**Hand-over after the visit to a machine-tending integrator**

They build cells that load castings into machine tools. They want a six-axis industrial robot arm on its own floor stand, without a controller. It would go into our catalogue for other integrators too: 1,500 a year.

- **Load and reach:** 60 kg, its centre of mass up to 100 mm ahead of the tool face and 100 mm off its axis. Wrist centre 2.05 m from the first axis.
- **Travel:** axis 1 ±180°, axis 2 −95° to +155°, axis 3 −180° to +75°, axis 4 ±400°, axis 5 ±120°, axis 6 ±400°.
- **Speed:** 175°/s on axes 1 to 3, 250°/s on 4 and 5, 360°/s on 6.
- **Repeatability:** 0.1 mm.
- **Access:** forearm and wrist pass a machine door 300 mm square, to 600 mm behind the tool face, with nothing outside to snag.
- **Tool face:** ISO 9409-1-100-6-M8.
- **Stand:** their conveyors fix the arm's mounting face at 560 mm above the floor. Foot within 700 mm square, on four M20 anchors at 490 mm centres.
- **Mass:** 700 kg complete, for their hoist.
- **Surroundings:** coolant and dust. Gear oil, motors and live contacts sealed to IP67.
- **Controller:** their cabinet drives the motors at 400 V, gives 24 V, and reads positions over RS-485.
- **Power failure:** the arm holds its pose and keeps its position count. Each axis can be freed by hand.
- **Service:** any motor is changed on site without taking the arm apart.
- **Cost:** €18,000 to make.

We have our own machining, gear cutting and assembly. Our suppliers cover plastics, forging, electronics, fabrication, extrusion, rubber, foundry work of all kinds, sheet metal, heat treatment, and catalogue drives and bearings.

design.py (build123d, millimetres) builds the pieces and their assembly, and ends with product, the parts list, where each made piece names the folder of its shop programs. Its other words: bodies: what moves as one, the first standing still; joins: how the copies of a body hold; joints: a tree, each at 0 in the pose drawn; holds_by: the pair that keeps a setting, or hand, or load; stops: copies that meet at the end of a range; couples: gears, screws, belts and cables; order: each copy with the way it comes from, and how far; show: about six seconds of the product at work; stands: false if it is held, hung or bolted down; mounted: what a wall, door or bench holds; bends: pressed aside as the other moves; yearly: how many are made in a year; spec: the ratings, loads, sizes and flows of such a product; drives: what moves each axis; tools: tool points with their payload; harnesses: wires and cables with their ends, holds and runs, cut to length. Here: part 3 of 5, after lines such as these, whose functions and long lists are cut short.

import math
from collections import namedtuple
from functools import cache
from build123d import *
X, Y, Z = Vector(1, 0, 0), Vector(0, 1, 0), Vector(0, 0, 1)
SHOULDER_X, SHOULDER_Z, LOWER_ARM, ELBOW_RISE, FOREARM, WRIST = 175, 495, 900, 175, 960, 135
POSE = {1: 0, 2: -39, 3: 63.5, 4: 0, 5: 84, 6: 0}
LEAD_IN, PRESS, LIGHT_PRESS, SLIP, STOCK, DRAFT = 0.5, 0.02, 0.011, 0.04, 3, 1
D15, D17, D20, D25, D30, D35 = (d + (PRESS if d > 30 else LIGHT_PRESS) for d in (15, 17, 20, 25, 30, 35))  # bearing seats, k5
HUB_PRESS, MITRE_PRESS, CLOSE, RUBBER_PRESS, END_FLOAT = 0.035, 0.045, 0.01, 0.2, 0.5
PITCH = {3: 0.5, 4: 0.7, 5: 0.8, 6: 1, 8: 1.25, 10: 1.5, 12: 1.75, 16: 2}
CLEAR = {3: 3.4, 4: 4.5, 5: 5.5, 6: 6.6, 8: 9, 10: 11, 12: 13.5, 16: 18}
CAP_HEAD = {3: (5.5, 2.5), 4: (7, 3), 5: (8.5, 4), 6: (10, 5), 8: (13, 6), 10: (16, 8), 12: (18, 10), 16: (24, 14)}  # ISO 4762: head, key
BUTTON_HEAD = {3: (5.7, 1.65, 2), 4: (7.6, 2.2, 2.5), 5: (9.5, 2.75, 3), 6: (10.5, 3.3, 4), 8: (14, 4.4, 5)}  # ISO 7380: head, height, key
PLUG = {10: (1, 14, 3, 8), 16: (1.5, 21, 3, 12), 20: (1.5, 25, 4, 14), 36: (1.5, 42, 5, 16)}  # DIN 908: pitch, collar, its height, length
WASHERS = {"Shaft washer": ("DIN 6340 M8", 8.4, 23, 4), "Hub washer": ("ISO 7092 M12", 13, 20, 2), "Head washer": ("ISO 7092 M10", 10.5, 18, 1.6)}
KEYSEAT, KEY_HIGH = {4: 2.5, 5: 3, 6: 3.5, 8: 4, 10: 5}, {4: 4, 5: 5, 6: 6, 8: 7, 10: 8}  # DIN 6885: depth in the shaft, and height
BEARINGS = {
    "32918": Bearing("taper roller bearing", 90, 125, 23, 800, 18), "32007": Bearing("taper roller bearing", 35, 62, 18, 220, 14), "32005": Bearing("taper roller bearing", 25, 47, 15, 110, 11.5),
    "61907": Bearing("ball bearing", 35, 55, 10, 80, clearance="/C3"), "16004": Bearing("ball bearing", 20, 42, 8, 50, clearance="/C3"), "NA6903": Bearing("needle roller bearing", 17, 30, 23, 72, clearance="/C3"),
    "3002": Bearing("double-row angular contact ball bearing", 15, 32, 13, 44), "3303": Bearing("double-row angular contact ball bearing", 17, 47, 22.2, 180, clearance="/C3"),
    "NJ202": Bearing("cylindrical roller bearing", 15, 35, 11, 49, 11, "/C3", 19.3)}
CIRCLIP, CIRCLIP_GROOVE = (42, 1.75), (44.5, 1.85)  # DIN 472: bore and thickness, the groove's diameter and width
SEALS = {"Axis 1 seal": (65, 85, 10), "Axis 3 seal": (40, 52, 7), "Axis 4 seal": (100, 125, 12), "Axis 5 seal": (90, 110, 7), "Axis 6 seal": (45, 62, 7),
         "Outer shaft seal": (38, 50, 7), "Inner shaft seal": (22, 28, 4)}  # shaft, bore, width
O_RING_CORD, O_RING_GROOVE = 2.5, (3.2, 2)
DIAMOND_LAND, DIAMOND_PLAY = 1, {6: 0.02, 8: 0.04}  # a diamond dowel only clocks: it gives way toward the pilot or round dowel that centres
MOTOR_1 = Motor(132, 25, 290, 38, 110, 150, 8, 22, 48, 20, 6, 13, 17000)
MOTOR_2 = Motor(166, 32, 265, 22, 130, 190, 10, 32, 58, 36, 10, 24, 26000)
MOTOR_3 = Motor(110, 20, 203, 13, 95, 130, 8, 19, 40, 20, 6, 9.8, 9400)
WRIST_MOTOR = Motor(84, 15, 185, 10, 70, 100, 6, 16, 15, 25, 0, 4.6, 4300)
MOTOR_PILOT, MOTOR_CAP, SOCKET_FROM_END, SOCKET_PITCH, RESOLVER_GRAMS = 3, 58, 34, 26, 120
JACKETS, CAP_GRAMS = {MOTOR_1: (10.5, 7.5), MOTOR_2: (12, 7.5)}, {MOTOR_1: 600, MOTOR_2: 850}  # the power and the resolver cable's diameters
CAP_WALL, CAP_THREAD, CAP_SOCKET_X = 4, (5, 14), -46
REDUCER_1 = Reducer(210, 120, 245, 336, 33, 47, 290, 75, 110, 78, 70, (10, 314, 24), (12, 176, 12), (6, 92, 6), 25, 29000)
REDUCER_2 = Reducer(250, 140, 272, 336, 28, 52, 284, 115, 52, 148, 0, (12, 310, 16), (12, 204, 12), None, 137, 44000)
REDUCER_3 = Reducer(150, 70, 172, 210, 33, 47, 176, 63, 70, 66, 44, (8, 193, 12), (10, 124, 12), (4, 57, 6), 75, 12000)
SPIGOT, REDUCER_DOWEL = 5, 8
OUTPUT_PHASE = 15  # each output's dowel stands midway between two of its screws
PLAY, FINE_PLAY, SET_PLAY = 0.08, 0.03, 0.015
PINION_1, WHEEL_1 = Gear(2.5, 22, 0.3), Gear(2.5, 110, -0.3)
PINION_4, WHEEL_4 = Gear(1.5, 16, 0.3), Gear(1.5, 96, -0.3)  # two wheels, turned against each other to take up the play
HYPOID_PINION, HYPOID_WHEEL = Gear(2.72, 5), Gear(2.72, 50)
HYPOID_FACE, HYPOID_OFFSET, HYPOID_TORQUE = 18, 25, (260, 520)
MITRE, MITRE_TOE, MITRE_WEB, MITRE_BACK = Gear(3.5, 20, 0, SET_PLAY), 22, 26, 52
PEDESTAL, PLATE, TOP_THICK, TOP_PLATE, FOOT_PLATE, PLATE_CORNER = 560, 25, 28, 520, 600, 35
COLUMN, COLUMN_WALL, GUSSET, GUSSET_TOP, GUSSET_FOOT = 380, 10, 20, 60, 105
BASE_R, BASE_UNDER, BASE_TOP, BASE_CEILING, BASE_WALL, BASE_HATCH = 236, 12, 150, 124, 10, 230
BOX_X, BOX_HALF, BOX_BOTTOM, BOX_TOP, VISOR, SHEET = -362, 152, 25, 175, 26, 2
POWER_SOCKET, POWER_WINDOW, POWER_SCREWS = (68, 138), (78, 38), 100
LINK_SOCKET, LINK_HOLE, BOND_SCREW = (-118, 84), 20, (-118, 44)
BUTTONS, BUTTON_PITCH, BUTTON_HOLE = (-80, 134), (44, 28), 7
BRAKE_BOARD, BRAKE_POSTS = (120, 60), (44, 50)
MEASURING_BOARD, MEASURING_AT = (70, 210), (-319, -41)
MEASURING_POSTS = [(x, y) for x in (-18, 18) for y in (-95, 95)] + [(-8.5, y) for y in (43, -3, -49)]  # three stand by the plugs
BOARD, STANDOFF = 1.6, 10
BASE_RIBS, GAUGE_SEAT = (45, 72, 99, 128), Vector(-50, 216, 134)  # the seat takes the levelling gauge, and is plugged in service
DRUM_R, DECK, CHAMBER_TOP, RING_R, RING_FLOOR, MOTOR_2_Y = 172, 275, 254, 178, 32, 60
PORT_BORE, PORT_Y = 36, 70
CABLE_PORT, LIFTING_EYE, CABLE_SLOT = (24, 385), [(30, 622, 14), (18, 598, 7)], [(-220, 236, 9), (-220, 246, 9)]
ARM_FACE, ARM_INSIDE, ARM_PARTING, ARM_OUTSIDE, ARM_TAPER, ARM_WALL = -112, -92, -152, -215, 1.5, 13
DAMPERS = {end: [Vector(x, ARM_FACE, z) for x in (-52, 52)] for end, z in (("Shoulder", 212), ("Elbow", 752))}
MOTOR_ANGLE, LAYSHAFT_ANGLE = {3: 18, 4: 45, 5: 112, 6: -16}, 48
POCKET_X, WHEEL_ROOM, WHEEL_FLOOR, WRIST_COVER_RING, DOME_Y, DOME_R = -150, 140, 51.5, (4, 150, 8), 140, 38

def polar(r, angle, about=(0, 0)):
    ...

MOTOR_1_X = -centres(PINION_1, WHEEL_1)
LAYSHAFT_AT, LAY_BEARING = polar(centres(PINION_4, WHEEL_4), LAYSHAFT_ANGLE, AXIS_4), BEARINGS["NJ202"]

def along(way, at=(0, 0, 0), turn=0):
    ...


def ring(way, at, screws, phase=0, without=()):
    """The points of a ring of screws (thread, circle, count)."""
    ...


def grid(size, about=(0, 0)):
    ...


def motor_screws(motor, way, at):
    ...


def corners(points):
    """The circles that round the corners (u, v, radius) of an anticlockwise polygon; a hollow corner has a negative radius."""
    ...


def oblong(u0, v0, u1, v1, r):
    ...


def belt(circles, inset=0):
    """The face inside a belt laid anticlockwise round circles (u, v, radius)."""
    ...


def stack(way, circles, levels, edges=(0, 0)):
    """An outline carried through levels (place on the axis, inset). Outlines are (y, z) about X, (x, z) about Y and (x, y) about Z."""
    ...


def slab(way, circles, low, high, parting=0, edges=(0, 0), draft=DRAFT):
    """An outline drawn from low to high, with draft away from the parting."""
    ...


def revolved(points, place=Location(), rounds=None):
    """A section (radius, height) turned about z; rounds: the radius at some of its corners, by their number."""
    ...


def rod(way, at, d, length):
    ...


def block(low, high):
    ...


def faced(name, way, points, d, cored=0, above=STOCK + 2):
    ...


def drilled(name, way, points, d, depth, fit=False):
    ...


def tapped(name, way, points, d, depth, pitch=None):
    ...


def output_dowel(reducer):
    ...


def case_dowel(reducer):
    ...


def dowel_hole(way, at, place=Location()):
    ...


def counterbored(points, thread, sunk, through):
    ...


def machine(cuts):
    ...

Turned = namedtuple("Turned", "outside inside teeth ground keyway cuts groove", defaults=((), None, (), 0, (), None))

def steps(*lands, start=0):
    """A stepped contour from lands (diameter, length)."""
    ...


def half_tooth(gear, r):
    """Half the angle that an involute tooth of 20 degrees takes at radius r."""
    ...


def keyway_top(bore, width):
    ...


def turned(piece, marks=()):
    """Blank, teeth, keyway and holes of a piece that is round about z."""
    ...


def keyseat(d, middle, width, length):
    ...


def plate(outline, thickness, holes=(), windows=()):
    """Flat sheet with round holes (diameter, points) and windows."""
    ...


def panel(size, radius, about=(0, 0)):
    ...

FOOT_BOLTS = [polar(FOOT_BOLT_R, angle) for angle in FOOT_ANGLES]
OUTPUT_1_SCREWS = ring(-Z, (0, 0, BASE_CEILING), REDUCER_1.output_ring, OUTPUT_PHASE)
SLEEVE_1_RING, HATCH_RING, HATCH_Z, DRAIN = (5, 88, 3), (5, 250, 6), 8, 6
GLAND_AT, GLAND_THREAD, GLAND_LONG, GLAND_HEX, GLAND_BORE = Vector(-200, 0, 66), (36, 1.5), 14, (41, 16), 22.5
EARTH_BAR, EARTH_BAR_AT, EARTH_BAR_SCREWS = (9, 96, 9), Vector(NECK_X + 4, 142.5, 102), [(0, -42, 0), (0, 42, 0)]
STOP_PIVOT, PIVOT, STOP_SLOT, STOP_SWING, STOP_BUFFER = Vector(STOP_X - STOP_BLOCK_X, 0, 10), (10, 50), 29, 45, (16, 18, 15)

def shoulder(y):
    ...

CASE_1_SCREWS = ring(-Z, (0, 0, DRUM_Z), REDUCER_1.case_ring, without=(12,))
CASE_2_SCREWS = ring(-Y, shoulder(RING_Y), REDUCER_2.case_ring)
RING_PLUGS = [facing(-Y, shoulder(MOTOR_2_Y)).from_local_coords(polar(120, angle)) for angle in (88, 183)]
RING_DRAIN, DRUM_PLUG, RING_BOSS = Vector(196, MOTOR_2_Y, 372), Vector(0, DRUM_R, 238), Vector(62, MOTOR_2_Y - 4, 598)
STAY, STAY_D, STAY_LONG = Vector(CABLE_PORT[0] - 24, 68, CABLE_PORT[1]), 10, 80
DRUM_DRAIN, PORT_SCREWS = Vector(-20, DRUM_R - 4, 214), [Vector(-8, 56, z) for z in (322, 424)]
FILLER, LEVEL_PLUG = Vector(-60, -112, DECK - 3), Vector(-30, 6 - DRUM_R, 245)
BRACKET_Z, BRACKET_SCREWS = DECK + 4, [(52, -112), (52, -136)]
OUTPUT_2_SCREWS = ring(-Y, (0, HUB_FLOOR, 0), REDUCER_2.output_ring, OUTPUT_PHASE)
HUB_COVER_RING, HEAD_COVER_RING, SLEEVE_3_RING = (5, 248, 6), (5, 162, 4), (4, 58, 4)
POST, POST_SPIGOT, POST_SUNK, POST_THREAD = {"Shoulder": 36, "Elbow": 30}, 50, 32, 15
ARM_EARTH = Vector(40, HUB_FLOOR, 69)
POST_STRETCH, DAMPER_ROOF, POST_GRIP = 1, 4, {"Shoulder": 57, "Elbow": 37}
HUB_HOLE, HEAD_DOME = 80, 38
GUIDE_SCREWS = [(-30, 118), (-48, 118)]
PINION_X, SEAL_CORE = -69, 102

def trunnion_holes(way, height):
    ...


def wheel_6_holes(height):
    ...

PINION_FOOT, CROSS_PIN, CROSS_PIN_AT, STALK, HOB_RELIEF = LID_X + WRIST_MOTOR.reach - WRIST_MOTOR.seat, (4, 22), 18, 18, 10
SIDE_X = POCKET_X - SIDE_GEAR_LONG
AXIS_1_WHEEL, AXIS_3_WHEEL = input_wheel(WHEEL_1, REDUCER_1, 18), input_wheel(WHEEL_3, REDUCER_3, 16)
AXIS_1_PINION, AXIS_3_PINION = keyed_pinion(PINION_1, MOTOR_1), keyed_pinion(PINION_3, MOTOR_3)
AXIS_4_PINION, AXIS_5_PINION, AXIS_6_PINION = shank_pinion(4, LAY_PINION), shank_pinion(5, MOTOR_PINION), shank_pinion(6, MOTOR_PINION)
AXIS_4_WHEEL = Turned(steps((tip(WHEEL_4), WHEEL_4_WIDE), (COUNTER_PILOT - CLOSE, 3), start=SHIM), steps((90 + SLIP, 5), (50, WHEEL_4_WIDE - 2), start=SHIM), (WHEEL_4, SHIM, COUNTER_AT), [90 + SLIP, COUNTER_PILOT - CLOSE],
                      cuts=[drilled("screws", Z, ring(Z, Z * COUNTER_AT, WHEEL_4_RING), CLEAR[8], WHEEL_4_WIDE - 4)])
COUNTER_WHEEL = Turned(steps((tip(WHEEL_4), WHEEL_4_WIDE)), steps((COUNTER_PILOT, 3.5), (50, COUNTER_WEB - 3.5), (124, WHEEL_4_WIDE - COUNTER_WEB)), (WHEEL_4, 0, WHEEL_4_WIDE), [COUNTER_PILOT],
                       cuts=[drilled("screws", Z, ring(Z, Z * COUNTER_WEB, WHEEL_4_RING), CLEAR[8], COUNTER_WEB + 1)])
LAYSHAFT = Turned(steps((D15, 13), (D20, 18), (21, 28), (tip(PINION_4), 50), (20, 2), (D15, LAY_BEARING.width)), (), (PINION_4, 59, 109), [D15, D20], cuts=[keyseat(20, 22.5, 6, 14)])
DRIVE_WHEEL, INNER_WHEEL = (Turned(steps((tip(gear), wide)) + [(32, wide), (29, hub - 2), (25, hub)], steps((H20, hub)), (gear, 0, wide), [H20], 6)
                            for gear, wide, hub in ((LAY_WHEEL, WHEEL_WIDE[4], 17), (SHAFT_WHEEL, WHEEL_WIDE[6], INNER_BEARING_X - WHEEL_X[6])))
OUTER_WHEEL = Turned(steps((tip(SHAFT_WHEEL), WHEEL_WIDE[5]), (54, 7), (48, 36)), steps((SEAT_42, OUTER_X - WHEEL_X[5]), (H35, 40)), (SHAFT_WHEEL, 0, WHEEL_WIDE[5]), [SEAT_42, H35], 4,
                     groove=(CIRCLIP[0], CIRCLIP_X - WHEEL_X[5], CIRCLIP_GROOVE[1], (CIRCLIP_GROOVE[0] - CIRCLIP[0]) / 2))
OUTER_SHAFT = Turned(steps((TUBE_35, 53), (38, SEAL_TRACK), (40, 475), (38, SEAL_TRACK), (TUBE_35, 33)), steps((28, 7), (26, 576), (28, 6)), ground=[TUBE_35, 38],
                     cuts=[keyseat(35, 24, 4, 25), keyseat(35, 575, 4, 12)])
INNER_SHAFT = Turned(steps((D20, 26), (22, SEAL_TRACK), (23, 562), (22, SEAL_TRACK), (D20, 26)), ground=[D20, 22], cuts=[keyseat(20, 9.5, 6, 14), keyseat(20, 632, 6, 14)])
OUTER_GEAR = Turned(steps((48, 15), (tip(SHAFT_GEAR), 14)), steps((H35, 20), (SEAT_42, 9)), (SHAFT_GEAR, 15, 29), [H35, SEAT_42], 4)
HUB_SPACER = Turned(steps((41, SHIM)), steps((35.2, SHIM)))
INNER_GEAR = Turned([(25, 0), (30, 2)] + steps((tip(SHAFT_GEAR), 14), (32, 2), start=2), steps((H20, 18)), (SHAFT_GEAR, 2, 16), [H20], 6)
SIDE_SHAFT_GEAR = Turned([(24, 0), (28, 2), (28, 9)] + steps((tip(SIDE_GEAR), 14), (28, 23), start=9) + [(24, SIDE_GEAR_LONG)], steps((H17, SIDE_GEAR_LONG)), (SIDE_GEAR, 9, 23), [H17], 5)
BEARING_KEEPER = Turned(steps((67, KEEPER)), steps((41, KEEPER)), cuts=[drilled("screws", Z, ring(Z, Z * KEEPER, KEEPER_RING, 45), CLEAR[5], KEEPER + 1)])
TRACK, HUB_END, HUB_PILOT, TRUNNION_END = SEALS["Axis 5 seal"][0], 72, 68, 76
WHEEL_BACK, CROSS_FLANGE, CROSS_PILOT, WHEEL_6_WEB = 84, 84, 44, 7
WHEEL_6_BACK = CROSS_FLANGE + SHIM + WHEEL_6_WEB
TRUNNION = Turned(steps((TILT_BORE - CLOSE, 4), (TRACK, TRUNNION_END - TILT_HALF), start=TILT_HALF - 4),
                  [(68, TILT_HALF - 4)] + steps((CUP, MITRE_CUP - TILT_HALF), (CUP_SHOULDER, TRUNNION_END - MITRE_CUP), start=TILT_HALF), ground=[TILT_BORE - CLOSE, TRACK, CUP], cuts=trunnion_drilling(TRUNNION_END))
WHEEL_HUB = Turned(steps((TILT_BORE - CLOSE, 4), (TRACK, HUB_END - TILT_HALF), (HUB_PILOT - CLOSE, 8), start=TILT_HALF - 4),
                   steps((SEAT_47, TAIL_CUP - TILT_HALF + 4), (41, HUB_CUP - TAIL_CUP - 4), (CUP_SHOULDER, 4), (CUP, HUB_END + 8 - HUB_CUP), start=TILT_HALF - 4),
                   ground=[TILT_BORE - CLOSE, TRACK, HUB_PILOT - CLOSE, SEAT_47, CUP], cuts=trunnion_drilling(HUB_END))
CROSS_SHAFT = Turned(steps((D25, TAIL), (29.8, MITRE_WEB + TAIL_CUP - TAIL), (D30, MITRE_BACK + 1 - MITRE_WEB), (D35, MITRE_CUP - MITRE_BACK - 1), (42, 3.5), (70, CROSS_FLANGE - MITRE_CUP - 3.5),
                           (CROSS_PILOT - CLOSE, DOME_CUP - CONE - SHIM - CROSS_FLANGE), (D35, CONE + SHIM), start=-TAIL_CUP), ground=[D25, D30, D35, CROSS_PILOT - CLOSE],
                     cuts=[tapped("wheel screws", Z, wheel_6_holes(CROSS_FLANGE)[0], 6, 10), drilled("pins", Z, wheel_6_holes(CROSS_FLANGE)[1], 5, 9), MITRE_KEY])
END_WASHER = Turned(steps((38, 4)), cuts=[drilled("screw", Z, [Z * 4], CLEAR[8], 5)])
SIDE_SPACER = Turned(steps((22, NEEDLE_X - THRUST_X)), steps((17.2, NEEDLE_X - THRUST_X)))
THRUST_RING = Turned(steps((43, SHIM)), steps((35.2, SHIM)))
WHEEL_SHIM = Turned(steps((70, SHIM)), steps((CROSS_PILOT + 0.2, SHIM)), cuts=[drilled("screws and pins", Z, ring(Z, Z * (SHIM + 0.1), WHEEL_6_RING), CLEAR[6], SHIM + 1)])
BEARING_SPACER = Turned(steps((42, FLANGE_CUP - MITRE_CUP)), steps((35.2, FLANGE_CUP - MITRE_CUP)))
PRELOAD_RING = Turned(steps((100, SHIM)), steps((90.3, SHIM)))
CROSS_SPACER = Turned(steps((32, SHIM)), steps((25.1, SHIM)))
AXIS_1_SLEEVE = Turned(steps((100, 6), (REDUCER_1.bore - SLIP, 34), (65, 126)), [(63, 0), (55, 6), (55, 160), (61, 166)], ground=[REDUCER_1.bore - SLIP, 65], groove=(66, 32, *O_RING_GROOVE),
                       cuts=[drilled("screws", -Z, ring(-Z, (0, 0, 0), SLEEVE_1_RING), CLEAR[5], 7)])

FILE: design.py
AXIS_3_SLEEVE = Turned(steps((68, 4), (REDUCER_3.bore - SLIP, 24), (40, 96)), [(41, 0), (34, 4), (34, 121), (37, 124)], ground=[REDUCER_3.bore - SLIP, 40], groove=(40, 21, *O_RING_GROOVE),
                       cuts=[drilled("screws", -Z, ring(-Z, (0, 0, 0), SLEEVE_3_RING), CLEAR[4], 5)])


def make_axis_1_wheel():
    return turned(AXIS_1_WHEEL)


def make_axis_1_pinion():
    return turned(AXIS_1_PINION)


def make_axis_3_wheel():
    return turned(AXIS_3_WHEEL)


def make_axis_3_pinion():
    return turned(AXIS_3_PINION)


def make_axis_4_pinion():
    return turned(AXIS_4_PINION)


def make_axis_5_pinion():
    return turned(AXIS_5_PINION)


def make_axis_6_pinion():
    return turned(AXIS_6_PINION)


def make_axis_4_wheel():
    return turned(AXIS_4_WHEEL)


def make_counter_wheel():
    return turned(COUNTER_WHEEL)


def make_layshaft():
    return turned(LAYSHAFT)


def make_drive_wheel():
    return turned(DRIVE_WHEEL)


def make_inner_wheel():
    return turned(INNER_WHEEL)


def make_outer_wheel():
    return turned(OUTER_WHEEL)


def make_outer_shaft():
    return turned(OUTER_SHAFT)


def make_inner_shaft():
    return turned(INNER_SHAFT)


def make_outer_gear():
    return turned(OUTER_GEAR)


def make_hub_spacer():
    return turned(HUB_SPACER)


def make_inner_gear():
    return turned(INNER_GEAR)


def make_side_shaft_gear():
    return turned(SIDE_SHAFT_GEAR)


def make_bearing_keeper():
    return turned(BEARING_KEEPER)


def make_side_spacer():
    return turned(SIDE_SPACER)


def make_trunnion():
    return turned(TRUNNION)


def make_wheel_hub():
    return turned(WHEEL_HUB)


def make_wheel_shim():
    return turned(WHEEL_SHIM)


def make_end_washer():
    return turned(END_WASHER)


def make_cross_shaft():
    return turned(CROSS_SHAFT)


def make_thrust_ring():
    return turned(THRUST_RING)


def make_bearing_spacer():
    return turned(BEARING_SPACER)


def make_preload_ring():
    return turned(PRELOAD_RING)


def make_cross_spacer():
    return turned(CROSS_SPACER)


def make_axis_1_sleeve():
    return turned(AXIS_1_SLEEVE)


def make_axis_3_sleeve():
    return turned(AXIS_3_SLEEVE)


STRAP, STRAP_WIDE, BRACKET, BRACKET_LONG, BRACKET_Y = 5, 26, 8, 150, -175
GUIDE_FOOT, GUIDE_LEG, TIE_SLOTS, TIE_SLOT = 58, 144, (117, 135), (5, 10)


def make_cable_bracket():
    return plate(panel((STRAP_WIDE, BRACKET_LONG), 5), BRACKET, [(CLEAR[6], [(0, y - BRACKET_Y) for _, y in BRACKET_SCREWS])])


def make_cable_guide():
    with BuildPart() as guide:
        with BuildSketch(Plane.XZ):
            add(belt(oblong(0, 0, 300, 300, 2 * STRAP)))
            add(belt(oblong(0, 0, 300, 300, 2 * STRAP), STRAP), mode=Mode.SUBTRACT)
            Rectangle(GUIDE_FOOT, GUIDE_LEG, align=Align.MIN, mode=Mode.INTERSECT)
        extrude(amount=STRAP_WIDE / 2, both=True)
        with Locations(*[(-y, 0, STRAP) for y, _ in GUIDE_SCREWS]):
            Hole(CLEAR[6] / 2)
        with Locations(*[(0, 0, z) for z in TIE_SLOTS]):
            Box(2 * STRAP, *TIE_SLOT[::-1], mode=Mode.SUBTRACT)
    return guide.part


def make_brake_board():
    return plate(panel(BRAKE_BOARD, 2), BOARD, [(3.2, grid(BRAKE_POSTS))])


def make_measuring_board():
    return plate(panel(MEASURING_BOARD, 2), BOARD, [(3.2, MEASURING_POSTS)])


# ================================================================ Bought parts
def tube(bore, outside, length, start=0):
    return revolved([(bore / 2, start), (outside / 2, start), (outside / 2, start + length), (bore / 2, start + length)])


def socketed(section, key, depth):
    """A round part with a hexagon socket in its top."""
    with BuildPart() as part:
        add(revolved(section))
        with BuildSketch(Plane.XY.offset(section[-1][1])):
            RegularPolygon(key / 2, 6, major_radius=False)
        extrude(amount=-depth, mode=Mode.SUBTRACT)
    return part.part


def shank(d, length):
    return [(0, -length), (d / 2 - 0.4, -length), (d / 2, 0.4 - length), (d / 2, 0)]


def make_cap_screw(d, length):
    head, key = CAP_HEAD[d]
    return socketed([*shank(d, length), (head / 2, 0), (head / 2, 0.9 * d), (head / 2 - 0.1 * d, d), (0, d)], key, 0.55 * d)


def make_button_screw(d, length):
    head, high, key = BUTTON_HEAD[d]
    return socketed([*shank(d, length), (head / 2, 0), (head / 2, 0.2 * high), (0.4 * head, 0.65 * high), (0.23 * head, high), (0, high)], key, 0.6 * high)


def make_oil_plug(d):
    _, collar, high, length = PLUG[d]
    return socketed([*shank(d, length), (collar / 2, 0), (collar / 2, high - 0.5), (collar / 2 - 0.5, high), (0, high)], d / 2 if d < 30 else 19, 6)


def make_dowel(d, length):
    return revolved([*shank(d, length / 2)[:3], (d / 2, length / 2 - 0.4), (d / 2 - 0.4, length / 2), (0, length / 2)])


def make_diamond_dowel(d, length):
    """Its round half is pressed in; the half above z = 0 bears on four lands, on the x and y axes."""
    r, head, half = (d + LIGHT_PRESS) / 2, (d - DIAMOND_PLAY[d]) / 2, length / 2
    point = math.sqrt(head ** 2 - (DIAMOND_LAND / 2) ** 2) + DIAMOND_LAND / 2
    with BuildPart() as pin:
        add(revolved([*shank(2 * r, half), (head, 0), (head, half - 1), (head - 1, half), (0, half)]))
        with BuildSketch():
            Circle(d)
            RegularPolygon(point, 4, mode=Mode.SUBTRACT)
        extrude(amount=half, mode=Mode.SUBTRACT)
    return pin.part


def make_stop_buffer():
    return plate(panel(STOP_BUFFER[:2], 4), STOP_BUFFER[2])


def make_circlip():  # as it lies in its groove
    r, eyes = CIRCLIP_GROOVE[0] / 2, [polar(18, angle) for angle in (-24, 24)]
    with BuildPart() as clip:
        with BuildSketch():
            Circle(r)
            with Locations((0.8, 0)):
                Circle(r - 3.3, mode=Mode.SUBTRACT)
            Polygon((0, 0), polar(2 * r, -20), polar(2 * r, 20), align=None, mode=Mode.SUBTRACT)
            with Locations(*eyes):
                Circle(2.8)
                Circle(1.25, mode=Mode.SUBTRACT)
        extrude(amount=CIRCLIP[1])
    return clip.part


def make_key(width, length):
    return Solid.extrude(Plane.YZ * belt([(0, (width - length) / 2, width / 2), (0, (length - width) / 2, width / 2)]), X * KEY_HIGH[width])


def make_bearing_ring(name, outer):
    """A bearing with a cup comes apart: the cup bears on z = 0, and the inner ring enters from the other side."""
    _, bore, outside, width, _, cup, _, track = BEARINGS[name]
    race, edge, top = (track or bore + max((outside - bore) / 3, 5)) / 2 + 0.03 * outer, (outside if outer else bore) / 2, cup if cup and outer else width
    far_side = [(race + 1, top)] if cup else [(race + 1, 0.7 * width - 0.03 + 0.06 * outer), (race, 0.7 * width), (race, top)]
    return revolved([(edge, 0), (race, 0), (race, 0.3 * width), (race + 1, 0.3 * width + 0.03 - 0.06 * outer), *far_side, (edge, top)])


# The hypoid sets are cut, hardened and lapped in pairs by a gear maker. The pinion is drawn to its tips and the wheel to its roots, without teeth
HYPOID_OUTSIDE, SIDE_KEY = HYPOID_WHEEL.module * HYPOID_WHEEL.teeth, keyseat(17, POCKET_X - 15, 5, 25)
HYPOID_ROOT = [(HYPOID_OUTSIDE - 2 * HYPOID_FACE, 75), (HYPOID_OUTSIDE, 77)]
HYPOID_SHAFT = Turned(steps((D17, PINION_X - SIDE_X - 1), (21, 1), start=SIDE_X + 1) + [(25, PINION_X + 1), (21, PINION_X + 24)], cuts=[tapped("gear screw", -Z, [Z * (SIDE_X + 1)], 8, 14), SIDE_KEY])


def make_hypoid_pinion():
    return turned(HYPOID_SHAFT)


def make_axis_5_hypoid_wheel():
    bolts, pins = trunnion_holes(Z, WHEEL_BACK)
    return turned(Turned([(TRACK, HUB_END), (TRACK + 4, 75), *HYPOID_ROOT, (HYPOID_OUTSIDE, WHEEL_BACK)], steps((HUB_PILOT, WHEEL_BACK - HUB_END), start=HUB_END),
                         cuts=[*counterbored(bolts, 5, 6, WHEEL_BACK - HUB_END), drilled("pins", Z, pins, 5, WHEEL_BACK - HUB_END)]))


def make_axis_6_hypoid_wheel():
    (bolts, pins), web = wheel_6_holes(WHEEL_6_BACK), WHEEL_6_BACK - WHEEL_6_WEB
    return turned(Turned([*HYPOID_ROOT, (HYPOID_OUTSIDE, WHEEL_BACK), (128, WHEEL_BACK + 1), (112, WHEEL_6_BACK)], [(TRACK + 6, 75), (TRACK + 4, web), (CROSS_PILOT, web), (CROSS_PILOT, WHEEL_6_BACK)],
                         cuts=[drilled("screws", Z, bolts, CLEAR[6], WHEEL_6_WEB), drilled("pins", Z, pins, 5, WHEEL_6_WEB)]))


def mitre_gap():
    """A tooth gap on +x: the involute of the back cone, shrunk toward the apex."""
    pitch = MITRE.module * MITRE.teeth / 2
    virtual = MITRE._replace(teeth=MITRE.teeth * math.sqrt(2))
    up, heel = Vector(1, 0, -1).normalized(), []
    for side in (1, -1):
        for rise in (1, 0.45, 0, -0.45, -1.05)[::side]:
            r = pitch * math.sqrt(2) + rise * MITRE.module
            half = math.pi / virtual.teeth - half_tooth(virtual, r)
            heel.append(Z * 2 * pitch + up * r * math.cos(half) + Y * side * r * math.sin(half))
    return Solid.make_loft([Wire.make_polygon([p * size for p in heel]) for size in (0.64, 1.03)], ruled=True)


def make_mitre_gear():  # its shrink fit carries 390 Nm, and the key only secures it; the spiral teeth are drawn straight
    bore, gap = D30 - MITRE_PRESS, mitre_gap()
    with BuildPart() as gear:
        add(turned(Turned([(49.6, MITRE_TOE), (71, 31.5), (71, 34.5), (58, 41), (50, 41), (50, MITRE_BACK)], [(49, MITRE_TOE), (42, MITRE_WEB), (bore, MITRE_WEB), (bore, MITRE_BACK)], keyway=8)))
        add([gap.rotate(Axis.Z, 360 * k / MITRE.teeth) for k in range(MITRE.teeth)], mode=Mode.SUBTRACT)
    return gear.part


def make_lip_seal(name):
    shaft, outside, width = SEALS[name]
    r, rim, lip = shaft / 2, (outside + RUBBER_PRESS) / 2, min((outside - shaft) / 12, 1)
    return revolved([(r + lip, 0), (rim, 0), (rim, width), (rim - 1.5 * lip, width), (rim - 1.5 * lip, 1.5 * lip), (r + 2.5 * lip, 1.5 * lip), (r + 2 * lip, width - lip), (r, width - lip), (r, width - 2 * lip)])


def make_o_ring(bore):
    return Solid.make_torus((bore + O_RING_CORD) / 2, O_RING_CORD / 2)


def motor_sockets(motor):
    """The mouths of the power and the resolver socket; on a motor with a cap, those of the glands in line with them."""
    stand, back, sides = (14, 0.65 * MOTOR_CAP, (1, -1)) if motor in JACKETS else (4, SOCKET_FROM_END, (-1, 1))
    return [Vector(motor.square / 2 + stand, side * SOCKET_PITCH / 2, back - motor.length) for side in sides]


def motor_trim(motor):
    half, seam = motor.square / 2, MOTOR_CAP - motor.length
    across = half - motor.corner - 8
    heads = [rod(X, (half - 2, y, seam + 6), 7, 4) for y in (-across, across)]
    plug = [socketed([(0, -2), (16, -2), (16, 5), (14, 7), (0, 7)], 8, 5).moved(along(X, (half, 0, -motor.flange / 2)))] * (motor.flange > 30)
    return [head.rotate(Axis.Z, 90 * k) for head in heads for k in range(4)] + plug


def motor_outline(motor):
    half, cut = motor.square / 2, motor.square / 2 - motor.corner
    return corners([(*tuple(Vector(u, v).rotate(Axis.Z, 90 * k))[:2], 4) for k in range(4) for u, v in ((half, cut), (cut, half))])


def motor_screw_ways(motor):
    return [way for p in motor_screws(motor, Z, (0, 0, 0)) for way in (rod(-Z, p, CLEAR[motor.screw], motor.flange), rod(-Z, p - Z * motor.flange, CAP_HEAD[motor.screw][0] + 4, motor.length))]

def motor_cap_threads(motor):
    return tapped("cap screws", -Z, [(*p, MOTOR_CAP - motor.length) for p in grid([motor.square - 2 * motor.corner] * 2)], *CAP_THREAD)


def motor_inside(motor):
    """Radius of the rotor, and where rotor, brake and resolver end."""
    end = (MOTOR_CAP + 4 if motor in JACKETS else 12) - motor.length
    return 0.24 * motor.square, end + 68, end + 22, end


def make_motor_cap(motor):
    half, seam, glands, bolts = motor.square / 2, MOTOR_CAP - motor.length, motor_sockets(motor), motor_cap_threads(motor).points
    columns = [slab(Z, [(p.X, p.Y, 7), (q.X, q.Y, 14)], -motor.length, seam, draft=0) for p, q in zip(bolts, motor_screws(motor, Z, (0, 0, 0)))]
    room = stack(Z, motor_outline(motor), [(CAP_WALL - motor.length, CAP_WALL - 0.5), (seam, CAP_WALL - 0.5)]) - columns
    with BuildPart() as cap:
        add(stack(Z, motor_outline(motor), [(-motor.length, 2), (2 - motor.length, 0), (seam - 1, 0), (seam, 1.2)]))
        add(slab(X, [(p.Y, p.Z, 18) for p in glands], half - 2, half + 5, edges=(0, 2), draft=8))
        add([rod(-X, p, 20, p.X - half) for p in glands])
        add([room, *motor_screw_ways(motor), *[rod(-Z, p, CLEAR[CAP_THREAD[0]], MOTOR_CAP) for p in bolts]], mode=Mode.SUBTRACT)
        add([rod(-X, p, d, half) for p, d in zip(glands, JACKETS[motor])], mode=Mode.SUBTRACT)
    return cap.part


def make_motor_stator(motor):
    half, sockets = motor.square / 2, motor_sockets(motor)
    rotor, rotor_end, brake_end, resolver_end = motor_inside(motor)
    neck, seam = motor.shaft / 2 + 3.55, MOTOR_CAP - motor.length
    with BuildPart() as case:
        add(stack(Z, motor_outline(motor), [(-motor.length, 2), (2 - motor.length, 0), (seam - 1, 0), (seam, 1.2), (seam + 1, 0.6), (-motor.flange, 0.6)]))
        extrude(panel((motor.square, motor.square), 0.09 * motor.square), -motor.flange)
        add(rod(Z, (0, 0, 0), motor.pilot - SLIP, MOTOR_PILOT))
        if motor in JACKETS:
            split(bisect_by=Plane.XY.offset(seam))
            add(motor_trim(motor))
            add(block((CAP_SOCKET_X - 12, -30, sockets[0].Z - 15), (CAP_SOCKET_X - 6, 30, seam)))
            add([rod(-X, (CAP_SOCKET_X, p.Y, p.Z), d, 6) for p, d in zip(sockets, (23, 12))])
            machine([motor_cap_threads(motor)])
        else:
            add([rod(-X, p, d, p.X - half + 3) for p, d in zip(sockets, (20, 15))])
        if motor == MOTOR_2:
            add([slab(X, oblong(-36, seam + 14, 36, -motor.flange - 24, 4), half - 3, half + 1, half + 1, draft=20).rotate(Axis.Z, 90 * k) for k in range(4)], mode=Mode.SUBTRACT)
        add(motor_screw_ways(motor), mode=Mode.SUBTRACT)
        add(tube(motor.pilot - SLIP, motor.pilot + 2 * O_RING_GROOVE[0], O_RING_GROOVE[1], -O_RING_GROOVE[1]), mode=Mode.SUBTRACT)
        add(revolved([(0, 9), (neck, 9), (neck, -23.9), (rotor + 0.6, -23.9), (rotor + 0.6, rotor_end - 0.1), (neck, rotor_end - 0.1), (neck, rotor_end - 14),
                      (0.4 * motor.square, rotor_end - 14), (0.4 * motor.square, brake_end), (26, brake_end), (26, resolver_end), (0, resolver_end)]), mode=Mode.SUBTRACT)
    return case.part


def make_motor_rotor(motor):
    rotor, rotor_end, _, resolver_end = motor_inside(motor)
    neck, shoulder_at = motor.shaft / 2 + 3.5, motor.reach - motor.seat
    nose = [(neck, shoulder_at), (motor.shaft / 2 + PRESS / 2, shoulder_at), (motor.shaft / 2 + PRESS / 2, motor.reach), (0, motor.reach)]
    hollow = [(neck, motor.reach), (motor.shaft / 2, motor.reach), (motor.shaft / 2, shoulder_at), (0, shoulder_at)]
    with BuildPart() as part:
        add(revolved([(0, resolver_end + 2), (neck, resolver_end + 2), (neck, rotor_end), (rotor, rotor_end), (rotor, -24), (neck, -24), *(nose if motor.key else hollow)]))
        if motor.key:
            add(block((0, -motor.key / 2, shoulder_at + 2), (keyway_top(motor.shaft, motor.key) - 0.3, motor.key / 2, motor.reach - 2)))
        else:
            add(rod(X, (-neck - 1, 0, shoulder_at + CROSS_PIN_AT), CROSS_PIN[0], 2 * neck + 2), mode=Mode.SUBTRACT)
    return part.part


def make_motor_brake(motor):
    _, rotor_end, brake_end, _ = motor_inside(motor)
    return tube(motor.shaft + 7.4, 0.8 * motor.square, rotor_end - 14 - brake_end, brake_end)


def make_motor_resolver(motor):
    return tube(motor.shaft + 7.6, 52, 18, motor_inside(motor)[3])


def reducer_threads(reducer, phase):
    """The tapped holes of the output flange, and of a hollow input shaft."""
    output = tapped("output", -Z, ring(-Z, (0, 0, 0), reducer.output_ring, phase), reducer.output_ring[0], 2 * reducer.output_ring[0])
    return output, reducer.shaft_ring and tapped("input", Z, ring(Z, Z * reducer.shaft_to, reducer.shaft_ring), reducer.shaft_ring[0], 12)


def reducer_race(reducer, gap):
    """Where the output runs in the case: the main bearings hold it both ways."""
    r = reducer.output / 2 + gap
    return [(r, 16 - gap), (r + 5, 16 - gap), (r + 5, reducer.length - 16 + gap), (r, reducer.length - 16 + gap)]


def reducer_eccentric(reducer, gap):
    r = reducer.shaft / 2 + gap
    return [(r, 22 - gap), (r + 4, 22 - gap), (r + 4, reducer.length - 22 + gap), (r, reducer.length - 22 + gap)]


CASE_DRAIN = Vector(0, 1 - REDUCER_1.body / 2, 13)
CASE_DRAIN_CUTS = [faced("seat", -Y, [CASE_DRAIN], 16), tapped("drain", -Y, [CASE_DRAIN], 10, 15, PLUG[10][0])]


def make_reducer_case(reducer, without=()):
    r, pilot, flange = reducer.output / 2 + 0.05, (reducer.pilot - SLIP) / 2, reducer.flange / 2
    (wide, deep), face = O_RING_GROOVE, reducer.flange_to
    with BuildPart() as case:
        add(revolved([(r, 4), *reducer_race(reducer, 0.05), (r, reducer.length), (reducer.body / 2, reducer.length), (reducer.body / 2, face + 6), (pilot - 1, face + 6), (pilot, face + 5),
                      (pilot, face - deep), (pilot + wide, face - deep), (pilot + wide, face), (flange, face), (flange, reducer.flange_from), (reducer.body / 2, reducer.flange_from), (reducer.body / 2, 4)]))
        add([rod(Z, p, CLEAR[reducer.case_ring[0]], 40) for p in ring(Z, Z * reducer.flange_from, reducer.case_ring, without=without)], mode=Mode.SUBTRACT)
        machine([dowel_hole(Z, case_dowel(reducer)), *CASE_DRAIN_CUTS * (reducer == REDUCER_1)])
    return case.part


def make_reducer_output(reducer, phase):
    r, bore, spigot, top = reducer.output / 2, reducer.shaft / 2 + 0.05, (reducer.spigot - SLIP) / 2, reducer.length - 1
    with BuildPart() as output:
        add(revolved([(reducer.bore / 2, -SPIGOT), (spigot - 1, -SPIGOT), (spigot, 1 - SPIGOT), (spigot, 0), (r, 0), *reducer_race(reducer, 0), (r, top), (bore, top),
                      *reducer_eccentric(reducer, 0.05)[::-1], (bore, 9), (reducer.bore / 2, 9)]))
        machine([reducer_threads(reducer, phase)[0], dowel_hole(-Z, output_dowel(reducer))])
    return output.part


def make_reducer_input(reducer):
    with BuildPart() as shaft:
        add(revolved([(reducer.bore / 2, 10), (reducer.shaft / 2, 10), *reducer_eccentric(reducer, 0), (reducer.shaft / 2, reducer.shaft_to), (reducer.bore / 2, reducer.shaft_to)]))
        if reducer.shaft_ring:
            machine(reducer_threads(reducer, 0)[1:])
        else:
            floor = reducer.shaft_to - MOTOR_2.seat - 3
            add([rod(Z, Z * floor, MOTOR_2.shaft + SLIP, 60), block((0, -MOTOR_2.key / 2, floor), (keyway_top(MOTOR_2.shaft, MOTOR_2.key), MOTOR_2.key / 2, 200))], mode=Mode.SUBTRACT)
    return shaft.part


SOCKET_FLANGE, SOCKET_INSIDE, PIN_PITCH, LINK_INSIDE = 4, 8, 7, 12


def make_power_socket():
    with BuildPart() as socket:
        extrude(belt([(-POWER_SCREWS / 2, 0, 6), (-40, -19, 6), (40, -19, 6), (POWER_SCREWS / 2, 0, 6), (40, 19, 6), (-40, 19, 6)]), SOCKET_FLANGE)
        extrude(panel((84, 44), 6), 14)
        extrude(panel((POWER_WINDOW[0] - 1, POWER_WINDOW[1] - 1), 3), -SOCKET_INSIDE)
        extrude(panel((76, 36), 3).moved(Pos(0, 0, 5)), 9, mode=Mode.SUBTRACT)
        with GridLocations(POWER_SCREWS, 0, 2, 1):
            Hole(CLEAR[4] / 2)
        with Locations((0, 0, 5)), GridLocations(PIN_PITCH, PIN_PITCH, 8, 4):
            Cylinder(1.25, 7, align=(Align.CENTER, Align.CENTER, Align.MIN))
    return socket.part


def make_link_socket():
    return revolved([*shank(LINK_HOLE, LINK_INSIDE), (15, 0), (15, 4), (12, 4), (12, 16), (13.5, 16), (13.5, 28), (10, 28), (10, 14), (0, 14)])


def make_socket_nut():
    with BuildPart() as nut:
        with BuildSketch():
            RegularPolygon(12, 6, major_radius=False)
            Circle(LINK_HOLE / 2, mode=Mode.SUBTRACT)
        extrude(amount=4)
    return nut.part


def make_harness_gland():  # its resin is drawn as one with it, round the cores
    with BuildPart() as gland:
        with BuildSketch():
            RegularPolygon(GLAND_HEX[0] / 2, 6, major_radius=False)
        extrude(amount=GLAND_HEX[1])
        add(revolved([*shank(GLAND_THREAD[0], GLAND_LONG), (0, 0)]))
        Hole(GLAND_BORE / 2)
    return gland.part


GROMMET_Y, GROMMET_HOLES = 64, {"motor": (235, JACKETS[MOTOR_1][0] - RUBBER_PRESS), "resolver": (248, JACKETS[MOTOR_1][1] - RUBBER_PRESS)}


def make_grommet():
    with BuildPart() as grommet:
        add(stack(Y, CABLE_SLOT, [(-8, 0.5), (-5, -1), (5, -1), (8, 0.5)]))
        add([rod(Y, (CABLE_SLOT[0][0], -8, z), d, 16) for z, d in GROMMET_HOLES.values()], mode=Mode.SUBTRACT)
    return grommet.part


def make_port_grommet():
    r = (PORT_BORE + 5 * RUBBER_PRESS) / 2
    return revolved([(r - 3, -32), (r - 1, -32), (r, -28), (r, 0), (r - 3, 0)], rounds={0: 1, 4: 2})


def make_hub_grommet():
    r = (HUB_HOLE + RUBBER_PRESS) / 2
    return revolved([(r - 7, -4), (r - 1, -4), (r + 2, 0), (r, 0), (r, SHEET), (r + 4, SHEET), (r + 3, SHEET + 3), (r - 7, SHEET + 3)], rounds={0: 3, 7: 3})


def make_cable_stay():
    return socketed([*shank(6, 9), (STAY_D / 2, 0), (STAY_D / 2, STAY_LONG - 1), (STAY_D / 2 - 1, STAY_LONG), (0, STAY_LONG)], 4, 4)


def make_button_boot():
    r = (BUTTON_HOLE + 3 * RUBBER_PRESS) / 2
    return revolved([(0, 1.6), (2.3, 1.6), (2.3, -SHEET - 1.5), (r - 0.3, -SHEET - 1.5), (r + 0.6, -SHEET), (r, -SHEET), (r, 0), (r + 1.5, 0), (r + 1.5, 0.8), (3, 2.6), (0, 2.6)])


def make_earth_bar():
    return plate(panel(EARTH_BAR[:2], 1), EARTH_BAR[2], [(CLEAR[5], EARTH_BAR_SCREWS)])


def make_clinch_nut():
    return revolved([(2, -0.9), (2.7, -0.9), (2.7, 0), (3.95, 0), (3.95, 2), (2, 2)])


BATTERY, CLIP_REACH = (26, 50), 22  # size C


def make_battery_clip():
    with BuildPart() as clip:
        add([rod(Y, (CLIP_REACH, -7, BATTERY[0] / 2 + 1), BATTERY[0] + 2, 14), block((-6, -7, 0), (CLIP_REACH, 7, 2))])
        add([rod(Y, (CLIP_REACH, -7, BATTERY[0] / 2 + 1), BATTERY[0], 14), rod(Z, (0, 0, 0), CLEAR[4], 2)], mode=Mode.SUBTRACT)
    return clip.part


# ================================================================ The pieces
WHITE, BLACK, STEEL = "#f1f1ee paint", "#17171a paint", "steel"
IRON, ALUMINIUM, GEAR_STEEL, SHAFT_STEEL = "ductile iron", "aluminium A356", "case-hardening steel 16MnCr5", "alloy steel 42CrMo4"
PIECES = {}  # the iron is EN-GJS-500-7, and the foundry ages the aluminium to T6


def made(material, finish, *names):
    for name in names:
        PIECES[name] = {"folder": name.lower().replace(" ", "_"), "material": material, "finish": finish}


def bought(name, what, finish=None, material=None, grams=None, threads=None):
    given = {"bought": what, "finish": finish, "material": material, "grams": grams, "threads": threads}
    PIECES[name] = {word: value for word, value in given.items() if value}


def thread(male, d, pitch, start, end):
    return [{"male": male, "d": d, "pitch": pitch, "from": [0, 0, start], "to": [0, 0, end]}]


def tapped_holes(cut):
    return cut and [{"male": False, "d": cut.d, "pitch": cut.pitch, "from": list(p), "to": list(p - cut.way * cut.depth)} for p in cut.points]


made("mild steel S235", BLACK, "Foot plate", "Top plate", "Column wall", "Gusset")
made(IRON, WHITE, "Base", "Frame", "Forearm", "Tilt housing")
made(ALUMINIUM, WHITE, "Lower arm", "Elbow housing", "Wrist fork", "Wrist dome")
made(ALUMINIUM, "aluminium", "Gear lid")
made("aluminium 6061-T6", WHITE, "Wrist cover")
made("steel DC01", BLACK, "Connector box", "Box roof", "Blank plate")
made("steel DC01", WHITE, "Hub cover", "Base hatch")
made("mild steel S235", WHITE, "Cable bracket")
made("mild steel S235", "zinc steel", "Cable guide")
made("PC-ABS V0", "#f1f1ee plastic", "Rear cover", "Head cover")
made("rubber NBR", "black rubber", "Oval plug")
made("foam", "black rubber", "Roof gasket", "Neck gasket", "Plate gasket")  # closed-cell NBR, self-adhesive
made("rubber NBR", "#deded9 rubber", "Shoulder damper", "Elbow damper")
made("steel C45", WHITE, "Stop block", "Flange cap")
made(SHAFT_STEEL, WHITE, "Stop pin")
made("steel C45", STEEL, "Axis 1 sleeve", "Axis 3 sleeve", "Guide sleeve", "Hub spacer", "Side spacer", "Thrust ring", "Bearing spacer", "Cross spacer", "Preload ring", "Wheel shim", "Bearing keeper", "End washer")
made(SHAFT_STEEL, STEEL, "Outer shaft", "Inner shaft", "Cross shaft", "Trunnion", "Wheel hub", "Shoulder post", "Elbow post")
made(SHAFT_STEEL, "#7a2a28 paint", "Tool flange")
made(GEAR_STEEL, STEEL, "Axis 1 wheel", "Axis 1 pinion", "Axis 3 wheel", "Axis 3 pinion", "Axis 4 pinion", "Axis 5 pinion", "Axis 6 pinion", "Axis 4 wheel", "Counter wheel", "Layshaft", "Drive wheel",
     "Inner wheel", "Outer wheel", "Outer gear", "Inner gear", "Side shaft gear")
made("FR4", "green plastic", "Brake board", "Measuring board")

for kind, motor in (("Motor 1", MOTOR_1), ("Motor 2", MOTOR_2), ("Motor 3", MOTOR_3), ("Wrist motor", WRIST_MOTOR)):
    what = f"AC servo motor {motor.square} mm, 400 V, {motor.torque} Nm, 4400 rpm, with 24 V holding brake, resolver, PTC, shaft seal and keyed power and signal sockets, IP67"
    for part, finish, share in (("stator", WHITE if motor in JACKETS else BLACK, 0.67), ("rotor", STEEL, 0.23), ("brake", "blackened steel", 0.1)):
        bought(f"{kind} {part}", what, finish, "steel", round(share * (motor.grams - RESOLVER_GRAMS - CAP_GRAMS.get(motor, 0))))
    bought(f"{kind} resolver", what, "copper", "steel", RESOLVER_GRAMS)
    if motor in JACKETS:
        PIECES[f"{kind} stator"]["threads"] = tapped_holes(motor_cap_threads(motor))
        bought(f"{kind} cap", "connection cap {} mm, with gasket and glands for round cables of {} and {} mm, IP67".format(motor.square, *JACKETS[motor]), WHITE, "aluminium", CAP_GRAMS[motor])
MASS_SHARES = {1: (0.37, 0.53, 0.1), 2: (0.24, 0.71, 0.05), 3: (0.27, 0.63, 0.1)}
for n, reducer in ((1, REDUCER_1), (2, REDUCER_2), (3, REDUCER_3)):
    what = f"cycloidal reducer {reducer.body} mm, {reducer.ratio}:1, with main bearings and seals"
    for part, finish, share, holes in zip(("case", "output", "input"), (WHITE, STEEL, STEEL), MASS_SHARES[n], (n == 1 and CASE_DRAIN_CUTS[1], *reducer_threads(reducer, OUTPUT_PHASE))):
        bought(f"Reducer {n} {part}", what, finish, "steel", round(share * reducer.grams), tapped_holes(holes))
for n, hand, grams in ((5, "right", 720), (6, "left", 1150)):
    what = f"hypoid reducer set {HYPOID_PINION.teeth}:{HYPOID_WHEEL.teeth}, {hand} hand, {HYPOID_OUTSIDE:g} mm, offset {HYPOID_OFFSET}, case-hardened and lapped, " + "{} Nm rated, {} Nm peak".format(*HYPOID_TORQUE)
    bought(f"Axis {n} hypoid pinion", what, STEEL, GEAR_STEEL, 295, tapped_holes(HYPOID_SHAFT.cuts[0]))
    bought(f"Axis {n} hypoid wheel", what, STEEL, GEAR_STEEL, grams)
bought("Mitre gear", f"spiral mitre gear, module {MITRE.module}, {MITRE.teeth} teeth, case-hardened and ground, one of a matched pair", STEEL, GEAR_STEEL, 360)
for code, size in BEARINGS.items():
    for part, share in (("inner", 0.35), ("outer", 0.65)):
        bought(f"Bearing {code} {part}", f"{size.kind} {code}{size.clearance}, {size.bore} x {size.outside} x {size.width}", STEEL, "bearing steel 100Cr6", round(share * size.grams))
for name, size in SEALS.items():
    bought(name, "radial shaft seal {} x {} x {} FKM".format(*size), "black rubber", "rubber FKM", round(size[1] * size[2] / 25))
for d, (pitch, *_, length) in PLUG.items():
    bought(f"Oil plug M{d}", f"screw plug DIN 908 M{d}x{pitch} with sealing ring", "blackened steel" if d > 10 else WHITE, "steel", threads=thread(True, d, pitch, 0, -length))
bought("Base washer", "ISO7089 M16")
for name, (standard, *_) in WASHERS.items():
    bought(name, f"hardened washer {standard}", STEEL, "steel")
bought("Circlip", "circlip for bores DIN 472 {} x {}".format(*CIRCLIP), "blackened steel", "spring steel")
PIECES["Circlip"]["flexible"] = True
bought("Dowel", "dowel pin ISO 8734 6 m6 x 20", STEEL, "steel")
bought("Diamond dowel", "diamond locating pin 6 x 24, shank m6, relieved head f7, hardened", STEEL, "steel")
bought("Reducer dowel", f"diamond locating pin {REDUCER_DOWEL} x 20, shank m6, relieved head e8, hardened", STEEL, "steel")
bought("Button boot", "snap-in sealing boot for a push button, 7 mm hole", "#deded9 rubber", "rubber NBR", 0.3)
bought("Earth bar", "earth bar 9 x 9, nine ways to 10 mm2", "brass", "brass", 55)
bought("Stop buffer", "self-adhesive cellular polyurethane buffer {} x {} x {}".format(*STOP_BUFFER), "black rubber", "foam", 2)
bought("Clinch nut", "CLINCH M4")
bought("Standoff", f"STANDOFF M3x{STANDOFF + SHEET}")
bought("Power socket", "heavy-duty modular bulkhead socket, 32 pins and leading earth, 500 V, push-in contacts of 16 A and 40 A, with flange seal", "#9aa5ab paint", "aluminium", 190)
bought("Link socket", "round panel socket, 8 pins, M20 thread, with flange seal", "nickel", "brass", 60, thread(True, LINK_HOLE, 1.5, 0, -LINK_INSIDE))
bought("Socket nut", "lock nut M20x1.5", "nickel", "brass", 6, thread(False, LINK_HOLE, 1.5, 4, 0))
bought("Harness gland", "barrier cable gland M{}x{} with sealing ring, resin-filled round single cores, IP67".format(*GLAND_THREAD), "nickel", "brass", 150, thread(True, *GLAND_THREAD, 0, -GLAND_LONG))
bought("Battery", "lithium thionyl chloride back-up battery 3.6 V, size C, with fuse and leads", "#2b4c9b plastic", "steel", 52)
bought("Grommet", "split cable grommet 20 x 30, for two cables", "#deded9 rubber", "rubber NBR", 8)
bought("Port grommet", f"slit cable bush for a {PORT_BORE} mm hole", "#deded9 rubber", "rubber NBR", 12)
bought("Hub grommet", "slit open cable grommet for an 80 mm hole in 2 mm sheet", "#deded9 rubber", "rubber NBR", 22)
bought("Cable stay", "spacer stud M6, 10 x 80, with hexagon socket", WHITE, "steel", threads=thread(True, 6, PITCH[6], 0, -9))
bought("Battery clip", "P-clip DIN 3016, 26 mm", "zinc steel", "steel", 12)

# ================================================================ Places, in the order of assembly
# Cap screws are of grade 12.9, and every screw is set with thread locker. Gears go onto their shafts warm.
# Gear lid, wrist fork, wrist covers, trunnions and flange cap are bedded in flange sealant; sealant and oil aren't drawn
BASE = Pos(0, 0, PEDESTAL) * Rot(0, 0, 180)
FRAME = BASE * Rot(0, 0, POSE[1])
ARM = FRAME * Pos(SHOULDER_X, 0, SHOULDER_Z) * Rot(0, POSE[2], 0)
ELBOW = ARM * Pos(0, 0, LOWER_ARM) * Rot(0, POSE[3], 0)
TUBE = ELBOW * Pos(0, 0, ELBOW_RISE) * Rot(POSE[4], 0, 0)
FORK = TUBE * Pos(FOREARM, 0, 0)
TILT = FORK * Rot(0, POSE[5], 0)
TOOL = TILT * along(X, turn=POSE[6])
PAINTED = {(4, 16), (5, 12), (5, 70), (6, 12), (8, 30), (8, 50), (10, 30), (10, 35), (10, 60), (12, 30), (12, 45)}  # the cap screws whose heads are painted with the robot
PLACES, BODIES, JOINS, BENCHES = {}, {}, [], [[]]


def spot(place, *point):
    return [round(v, 4) for v in (place * Pos(*point)).position]


def heading(place, way=Z):
    return [round(v, 7) for v in (place * Pos(way)).position - place.position]


def copy(name, body, place):
    PLACES.setdefault(name, []).append(place)
    BODIES.setdefault(body, []).append(f"{name}-{len(PLACES[name])}")
    return BODIES[body][-1]


def step(copies, place, way, travel, then=None):
    way_in = {"path": [heading(place, way * travel), heading(place, then)]} if then else {"from": heading(place, way), "travel": travel}
    BENCHES[-1].append({"put": copies} | way_in)


def fit(name, body, place, way=Z, travel=400, then=None, **joins):
    """One copy, which comes from "way" in its own frame."""
    this = copy(name, body, place)
    step([this], place, way, travel, then)
    JOINS.extend([this, other, how] for how, others in joins.items() for other in ([others] if isinstance(others, str) else others))
    return this


def screws(d, length, body, link, way, points, grip=0, head="Cap", travel=320, then=None):
    name = f"{head} screw M{d}x{length}"
    bought(name, f"{'ISO4762' if head == 'Cap' else 'ISO7380'} M{d}x{length}", "zinc steel" if head != "Cap" or d == 16 else WHITE if (d, length) in PAINTED else None)
    step([copy(name, body, link * along(way, Vector(p) + way * grip)) for p in points], link, way, travel, then)


def plugs(d, body, link, way, points):
    step([copy(f"Oil plug M{d}", body, link * along(way, p)) for p in points], link, way, 200)


def bearing(code, place, way, outer, inner, travel=300):
    """Both rings of a bearing; outer and inner are (body, the copy that the ring is pressed to, or None where it floats)."""
    rings = [copy(f"Bearing {code} {part}", body, place) for part, (body, _) in (("outer", outer), ("inner", inner))]
    step(rings, place, way, travel)
    JOINS.extend([this, other, "press"] for this, (_, other) in zip(rings, (outer, inner)) if other)


def bearing_ring(code, part, place, way, seat):
    """One ring of a bearing that comes apart; seat is (body, the copy that it is pressed to)."""
    fit(f"Bearing {code} {part}", seat[0], place, way, 300, press=seat[1])


def key(body, shaft, place, cut, way):
    width, length = round(cut.d), round((cut.points[1] - cut.points[0]).length + cut.d)
    name = f"Key {width}x{length}"
    bought(name, f"parallel key DIN 6885 A {width} x {KEY_HIGH[width]} x {length}", STEEL, "steel C45")
    this = copy(name, body, place * Pos((cut.points[0] + cut.points[1]) / 2))
    step([this], place, X, 4, way * 300)
    JOINS.append([this, shaft, "press"])


def o_ring(bore, body, place, height=-O_RING_GROOVE[1] / 2):
    bought(f"O-ring {bore}", f"ORING {bore}x{O_RING_CORD}")
    fit(f"O-ring {bore}", body, place * Pos(0, 0, height))


def washers(name, body, link, way, points, travel=200, then=None):
    step([copy(name, body, link * along(way, p)) for p in points], link, way, travel, then)
    return WASHERS[name][-1]


def spring_pin(d, length, body, place, *through):
    bought(f"Spring pin {d}x{length}", f"coiled spring pin ISO 8748 {d} x {length}", STEEL, "spring steel")
    fit(f"Spring pin {d}x{length}", body, place, travel=120, press=through)


def dowels(body, link, way, points, into, travel):
    """A round dowel that centres, and a diamond dowel that clocks."""
    first, second = points
    fit("Dowel", body, link * along(way, first), travel=travel, press=into)
    fit("Diamond dowel", body, link * Plane(second, x_dir=first - second, z_dir=way).location, travel=travel, press=into)


def aside():
    BENCHES.append([])


def bring(group, place, way, travel=400):
    built = BENCHES.pop()
    BENCHES[-1].append({"group": group, "steps": built})
    step(["@" + group], place, way, travel)


def fit_sleeve(axis, sleeve, body, place):
    aside()
    fit(f"Axis {axis} sleeve", body, place)
    o_ring(sleeve.groove[0], body, place, sleeve.groove[1])
    bring(f"sleeve {axis}", place, -Z)


def meshed(gear, turn, toward, other):
    """How far a gear is turned that meshes with one turned by "turn", and lies in the direction "toward" from it."""
    return toward + 180 + 180 / other.teeth + (toward - turn) * gear.teeth / other.teeth


MOTORS = {}


def fit_motor(axis, kind, motor, body, link, way, at, sockets, rotor_turn=0):
    place, rotor_place, rotor_body = link * along(way, at, sockets), link * along(way, at, rotor_turn), f"rotor {axis}"
    aside()
    parts = [copy(f"{kind} {part}", body, place) for part in ("stator", "brake", "resolver")] + [copy(f"{kind} rotor", rotor_body, rotor_place)]
    step(parts, place, -Z, 400)
    foot = rotor_place * Pos(0, 0, motor.reach - motor.seat)
    if not motor.key:
        spring_pin(*CROSS_PIN, rotor_body, foot * along(X, Z * CROSS_PIN_AT), fit(f"Axis {axis} pinion", rotor_body, foot, press=parts[-1]), parts[-1])
    elif axis != 2:
        fit(f"Axis {axis} pinion", rotor_body, foot, press=parts[-1])
    o_ring(motor.pilot, body, place)
    bring(f"motor {axis}", place, -Z)
    screws(motor.screw, 5 * round((motor.flange + 1.4 * motor.screw) / 5), body, link, -way, motor_screws(motor, way, at), motor.flange)
    MOTORS[axis] = (motor, place, parts[0], parts[-1])


def fit_reducer(axis, reducer, case, output, shaft):
    """case, output and shaft are (body, place)."""
    aside()
    step([copy(f"Reducer {axis} {part}", *where) for part, where in (("case", case), ("output", output), ("input", shaft))], case[1], Z, 400)
    for part, (body, place), at, way in (("case", case, case_dowel(reducer), Z), ("output", output, output_dowel(reducer), -Z)):
        fit("Reducer dowel", body, place * Plane(at, x_dir=(at.X, at.Y), z_dir=way).location, travel=150, press=f"Reducer {axis} {part}-1")
    if reducer.shaft_ring:
        fit(f"Axis {axis} wheel", shaft[0], shaft[1] * Pos(0, 0, reducer.shaft_to - 2))
        screws(reducer.shaft_ring[0], 20, *shaft, Z, ring(Z, Z * reducer.shaft_to, reducer.shaft_ring), 11)
    o_ring(reducer.pilot, case[0], case[1] * Pos(0, 0, reducer.flange_to))
    bring(f"reducer {axis}", case[1], -Z)


# ---- Pedestal, MIG fillet welds
fit("Foot plate", "base", Location())
for k in range(4):
    fit("Column wall", "base", Rot(0, 0, 90 * k) * Pos(-COLUMN / 2, COLUMN / 2, PLATE) * Rot(90, 0, 0), Y, 600, weld=["Foot plate-1"] + [f"Column wall-{k}"] * (k > 0) + ["Column wall-1"] * (k == 3))
for k in range(4):
    fit("Gusset", "base", Rot(0, 0, 90 * k + 90) * Pos(COLUMN / 2, GUSSET / 2, PLATE) * Rot(90, 0, 0), X, weld=["Foot plate-1", f"Column wall-{k + 1}"])
fit("Top plate", "base", BASE * Pos(0, 0, -TOP_THICK), weld=[f"{name}-{k + 1}" for name in ("Column wall", "Gusset") for k in range(4)])
for bolt in FOOT_BOLTS[1:]:
    fit("Guide sleeve", "base", BASE * Pos(*bolt, -6))

# ---- Axis 1. The robot is built and wired on a stand, where the base is open below.
aside()
fit("Frame", "frame", FRAME)
fit("Axis 1 seal", "frame", FRAME * along(-Z, Z * (CHAMBER_TOP + 10)), press="Frame-1")
fit_reducer(1, REDUCER_1, ("frame", FRAME * Pos(0, 0, BASE_TOP)), ("base", BASE * Pos(0, 0, BASE_TOP)), ("input 1", FRAME * Pos(0, 0, BASE_TOP)))
screws(10, 30, "frame", FRAME, -Z, CASE_1_SCREWS, REDUCER_1.flange_to - REDUCER_1.flange_from)
fit("Base", "base", BASE, -Z)
screws(12, 45, "base", BASE, -Z, OUTPUT_1_SCREWS)
plugs(16, "base", BASE, Z, [GAUGE_SEAT])
fit_sleeve(1, AXIS_1_SLEEVE, "base", BASE * Pos(0, 0, BASE_CEILING - 6))
screws(5, 16, "base", BASE, -Z, ring(-Z, Z * BASE_CEILING, SLEEVE_1_RING), 6)
plugs(10, "frame", FRAME, -Y, [CASE_DRAIN + Z * BASE_TOP])
fit_motor(1, "Motor 1", MOTOR_1, "frame", FRAME, -Z, (MOTOR_1_X, 0, DECK), -90, -meshed(WHEEL_1, 0, 180, PINION_1))
for side in (-1, 1):
    fit("Grommet", "frame", FRAME * Pos(Y * side * GROMMET_Y), Y * side, 150, press="Frame-1")
fit("Port grommet", "frame", FRAME * along(Y, (CABLE_PORT[0], PORT_Y, CABLE_PORT[1])), press="Frame-1")
fit("Cable stay", "frame", FRAME * along(Y, STAY))
screws(6, 12, "frame", FRAME, Y, PORT_SCREWS)
fit("Cable bracket", "frame", FRAME * Pos(BRACKET_SCREWS[0][0], BRACKET_Y, BRACKET_Z))
screws(6, 16, "frame", FRAME, Z, [(*p, BRACKET_Z) for p in BRACKET_SCREWS], BRACKET, "Button")

# ---- Axis 2
HUB = FRAME * along(Y, shoulder(ARM_FACE))
fit_reducer(2, REDUCER_2, ("frame", HUB), ("lower arm", ARM * along(Y, Y * ARM_FACE)), ("rotor 2", HUB))
screws(12, 45, "frame", FRAME, -Y, CASE_2_SCREWS, REDUCER_2.flange_to - REDUCER_2.flange_from)
for d, points in ((10, RING_PLUGS), (36, [RING_DRAIN]), (20, [DRUM_PLUG]), (16, [DRUM_DRAIN])):
    plugs(d, "frame", FRAME, Y, points)
plugs(10, "frame", FRAME, -Y, [LEVEL_PLUG])
plugs(16, "frame", FRAME, Z, [FILLER])
fit_motor(2, "Motor 2", MOTOR_2, "frame", FRAME, -Y, shoulder(MOTOR_2_Y), 180)
aside()
fit("Lower arm", "lower arm", ARM)
for end, turn in (("Shoulder", 0), ("Elbow", 180)):
    for point in DAMPERS[end]:
        post = fit(f"{end} post", "lower arm", ARM * along(Y, point - Y * POST_SUNK))
        screws(8, POST_GRIP[end] + POST_THREAD - 2, "lower arm", ARM, Y, [point], POST_GRIP[end] - POST_SUNK)
        fit(f"{end} damper", "lower arm", ARM * along(Y, point, turn), press=post)
bring("lower arm", ARM, -Y)
screws(12, 45, "lower arm", ARM, -Y, OUTPUT_2_SCREWS, washers("Hub washer", "lower arm", ARM, -Y, OUTPUT_2_SCREWS))
screws(5, 10, "lower arm", ARM, -Y, [ARM_EARTH], head="Button")

# ---- Upper arm: axis 4 and the shafts of axes 5 and 6
LAYSHAFT_TURN = meshed(WHEEL_4, POSE[4], LAYSHAFT_ANGLE, PINION_4)
TAKE_UP = math.degrees((PLAY - SET_PLAY) / (WHEEL_4.module * WHEEL_4.teeth / 2))


def on_axis_4(x, turn=0, way=X):
    return TUBE * along(way, X * x, turn)


def on_layshaft(x):
    return ELBOW * along(X, (x, *LAYSHAFT_AT), LAYSHAFT_TURN)
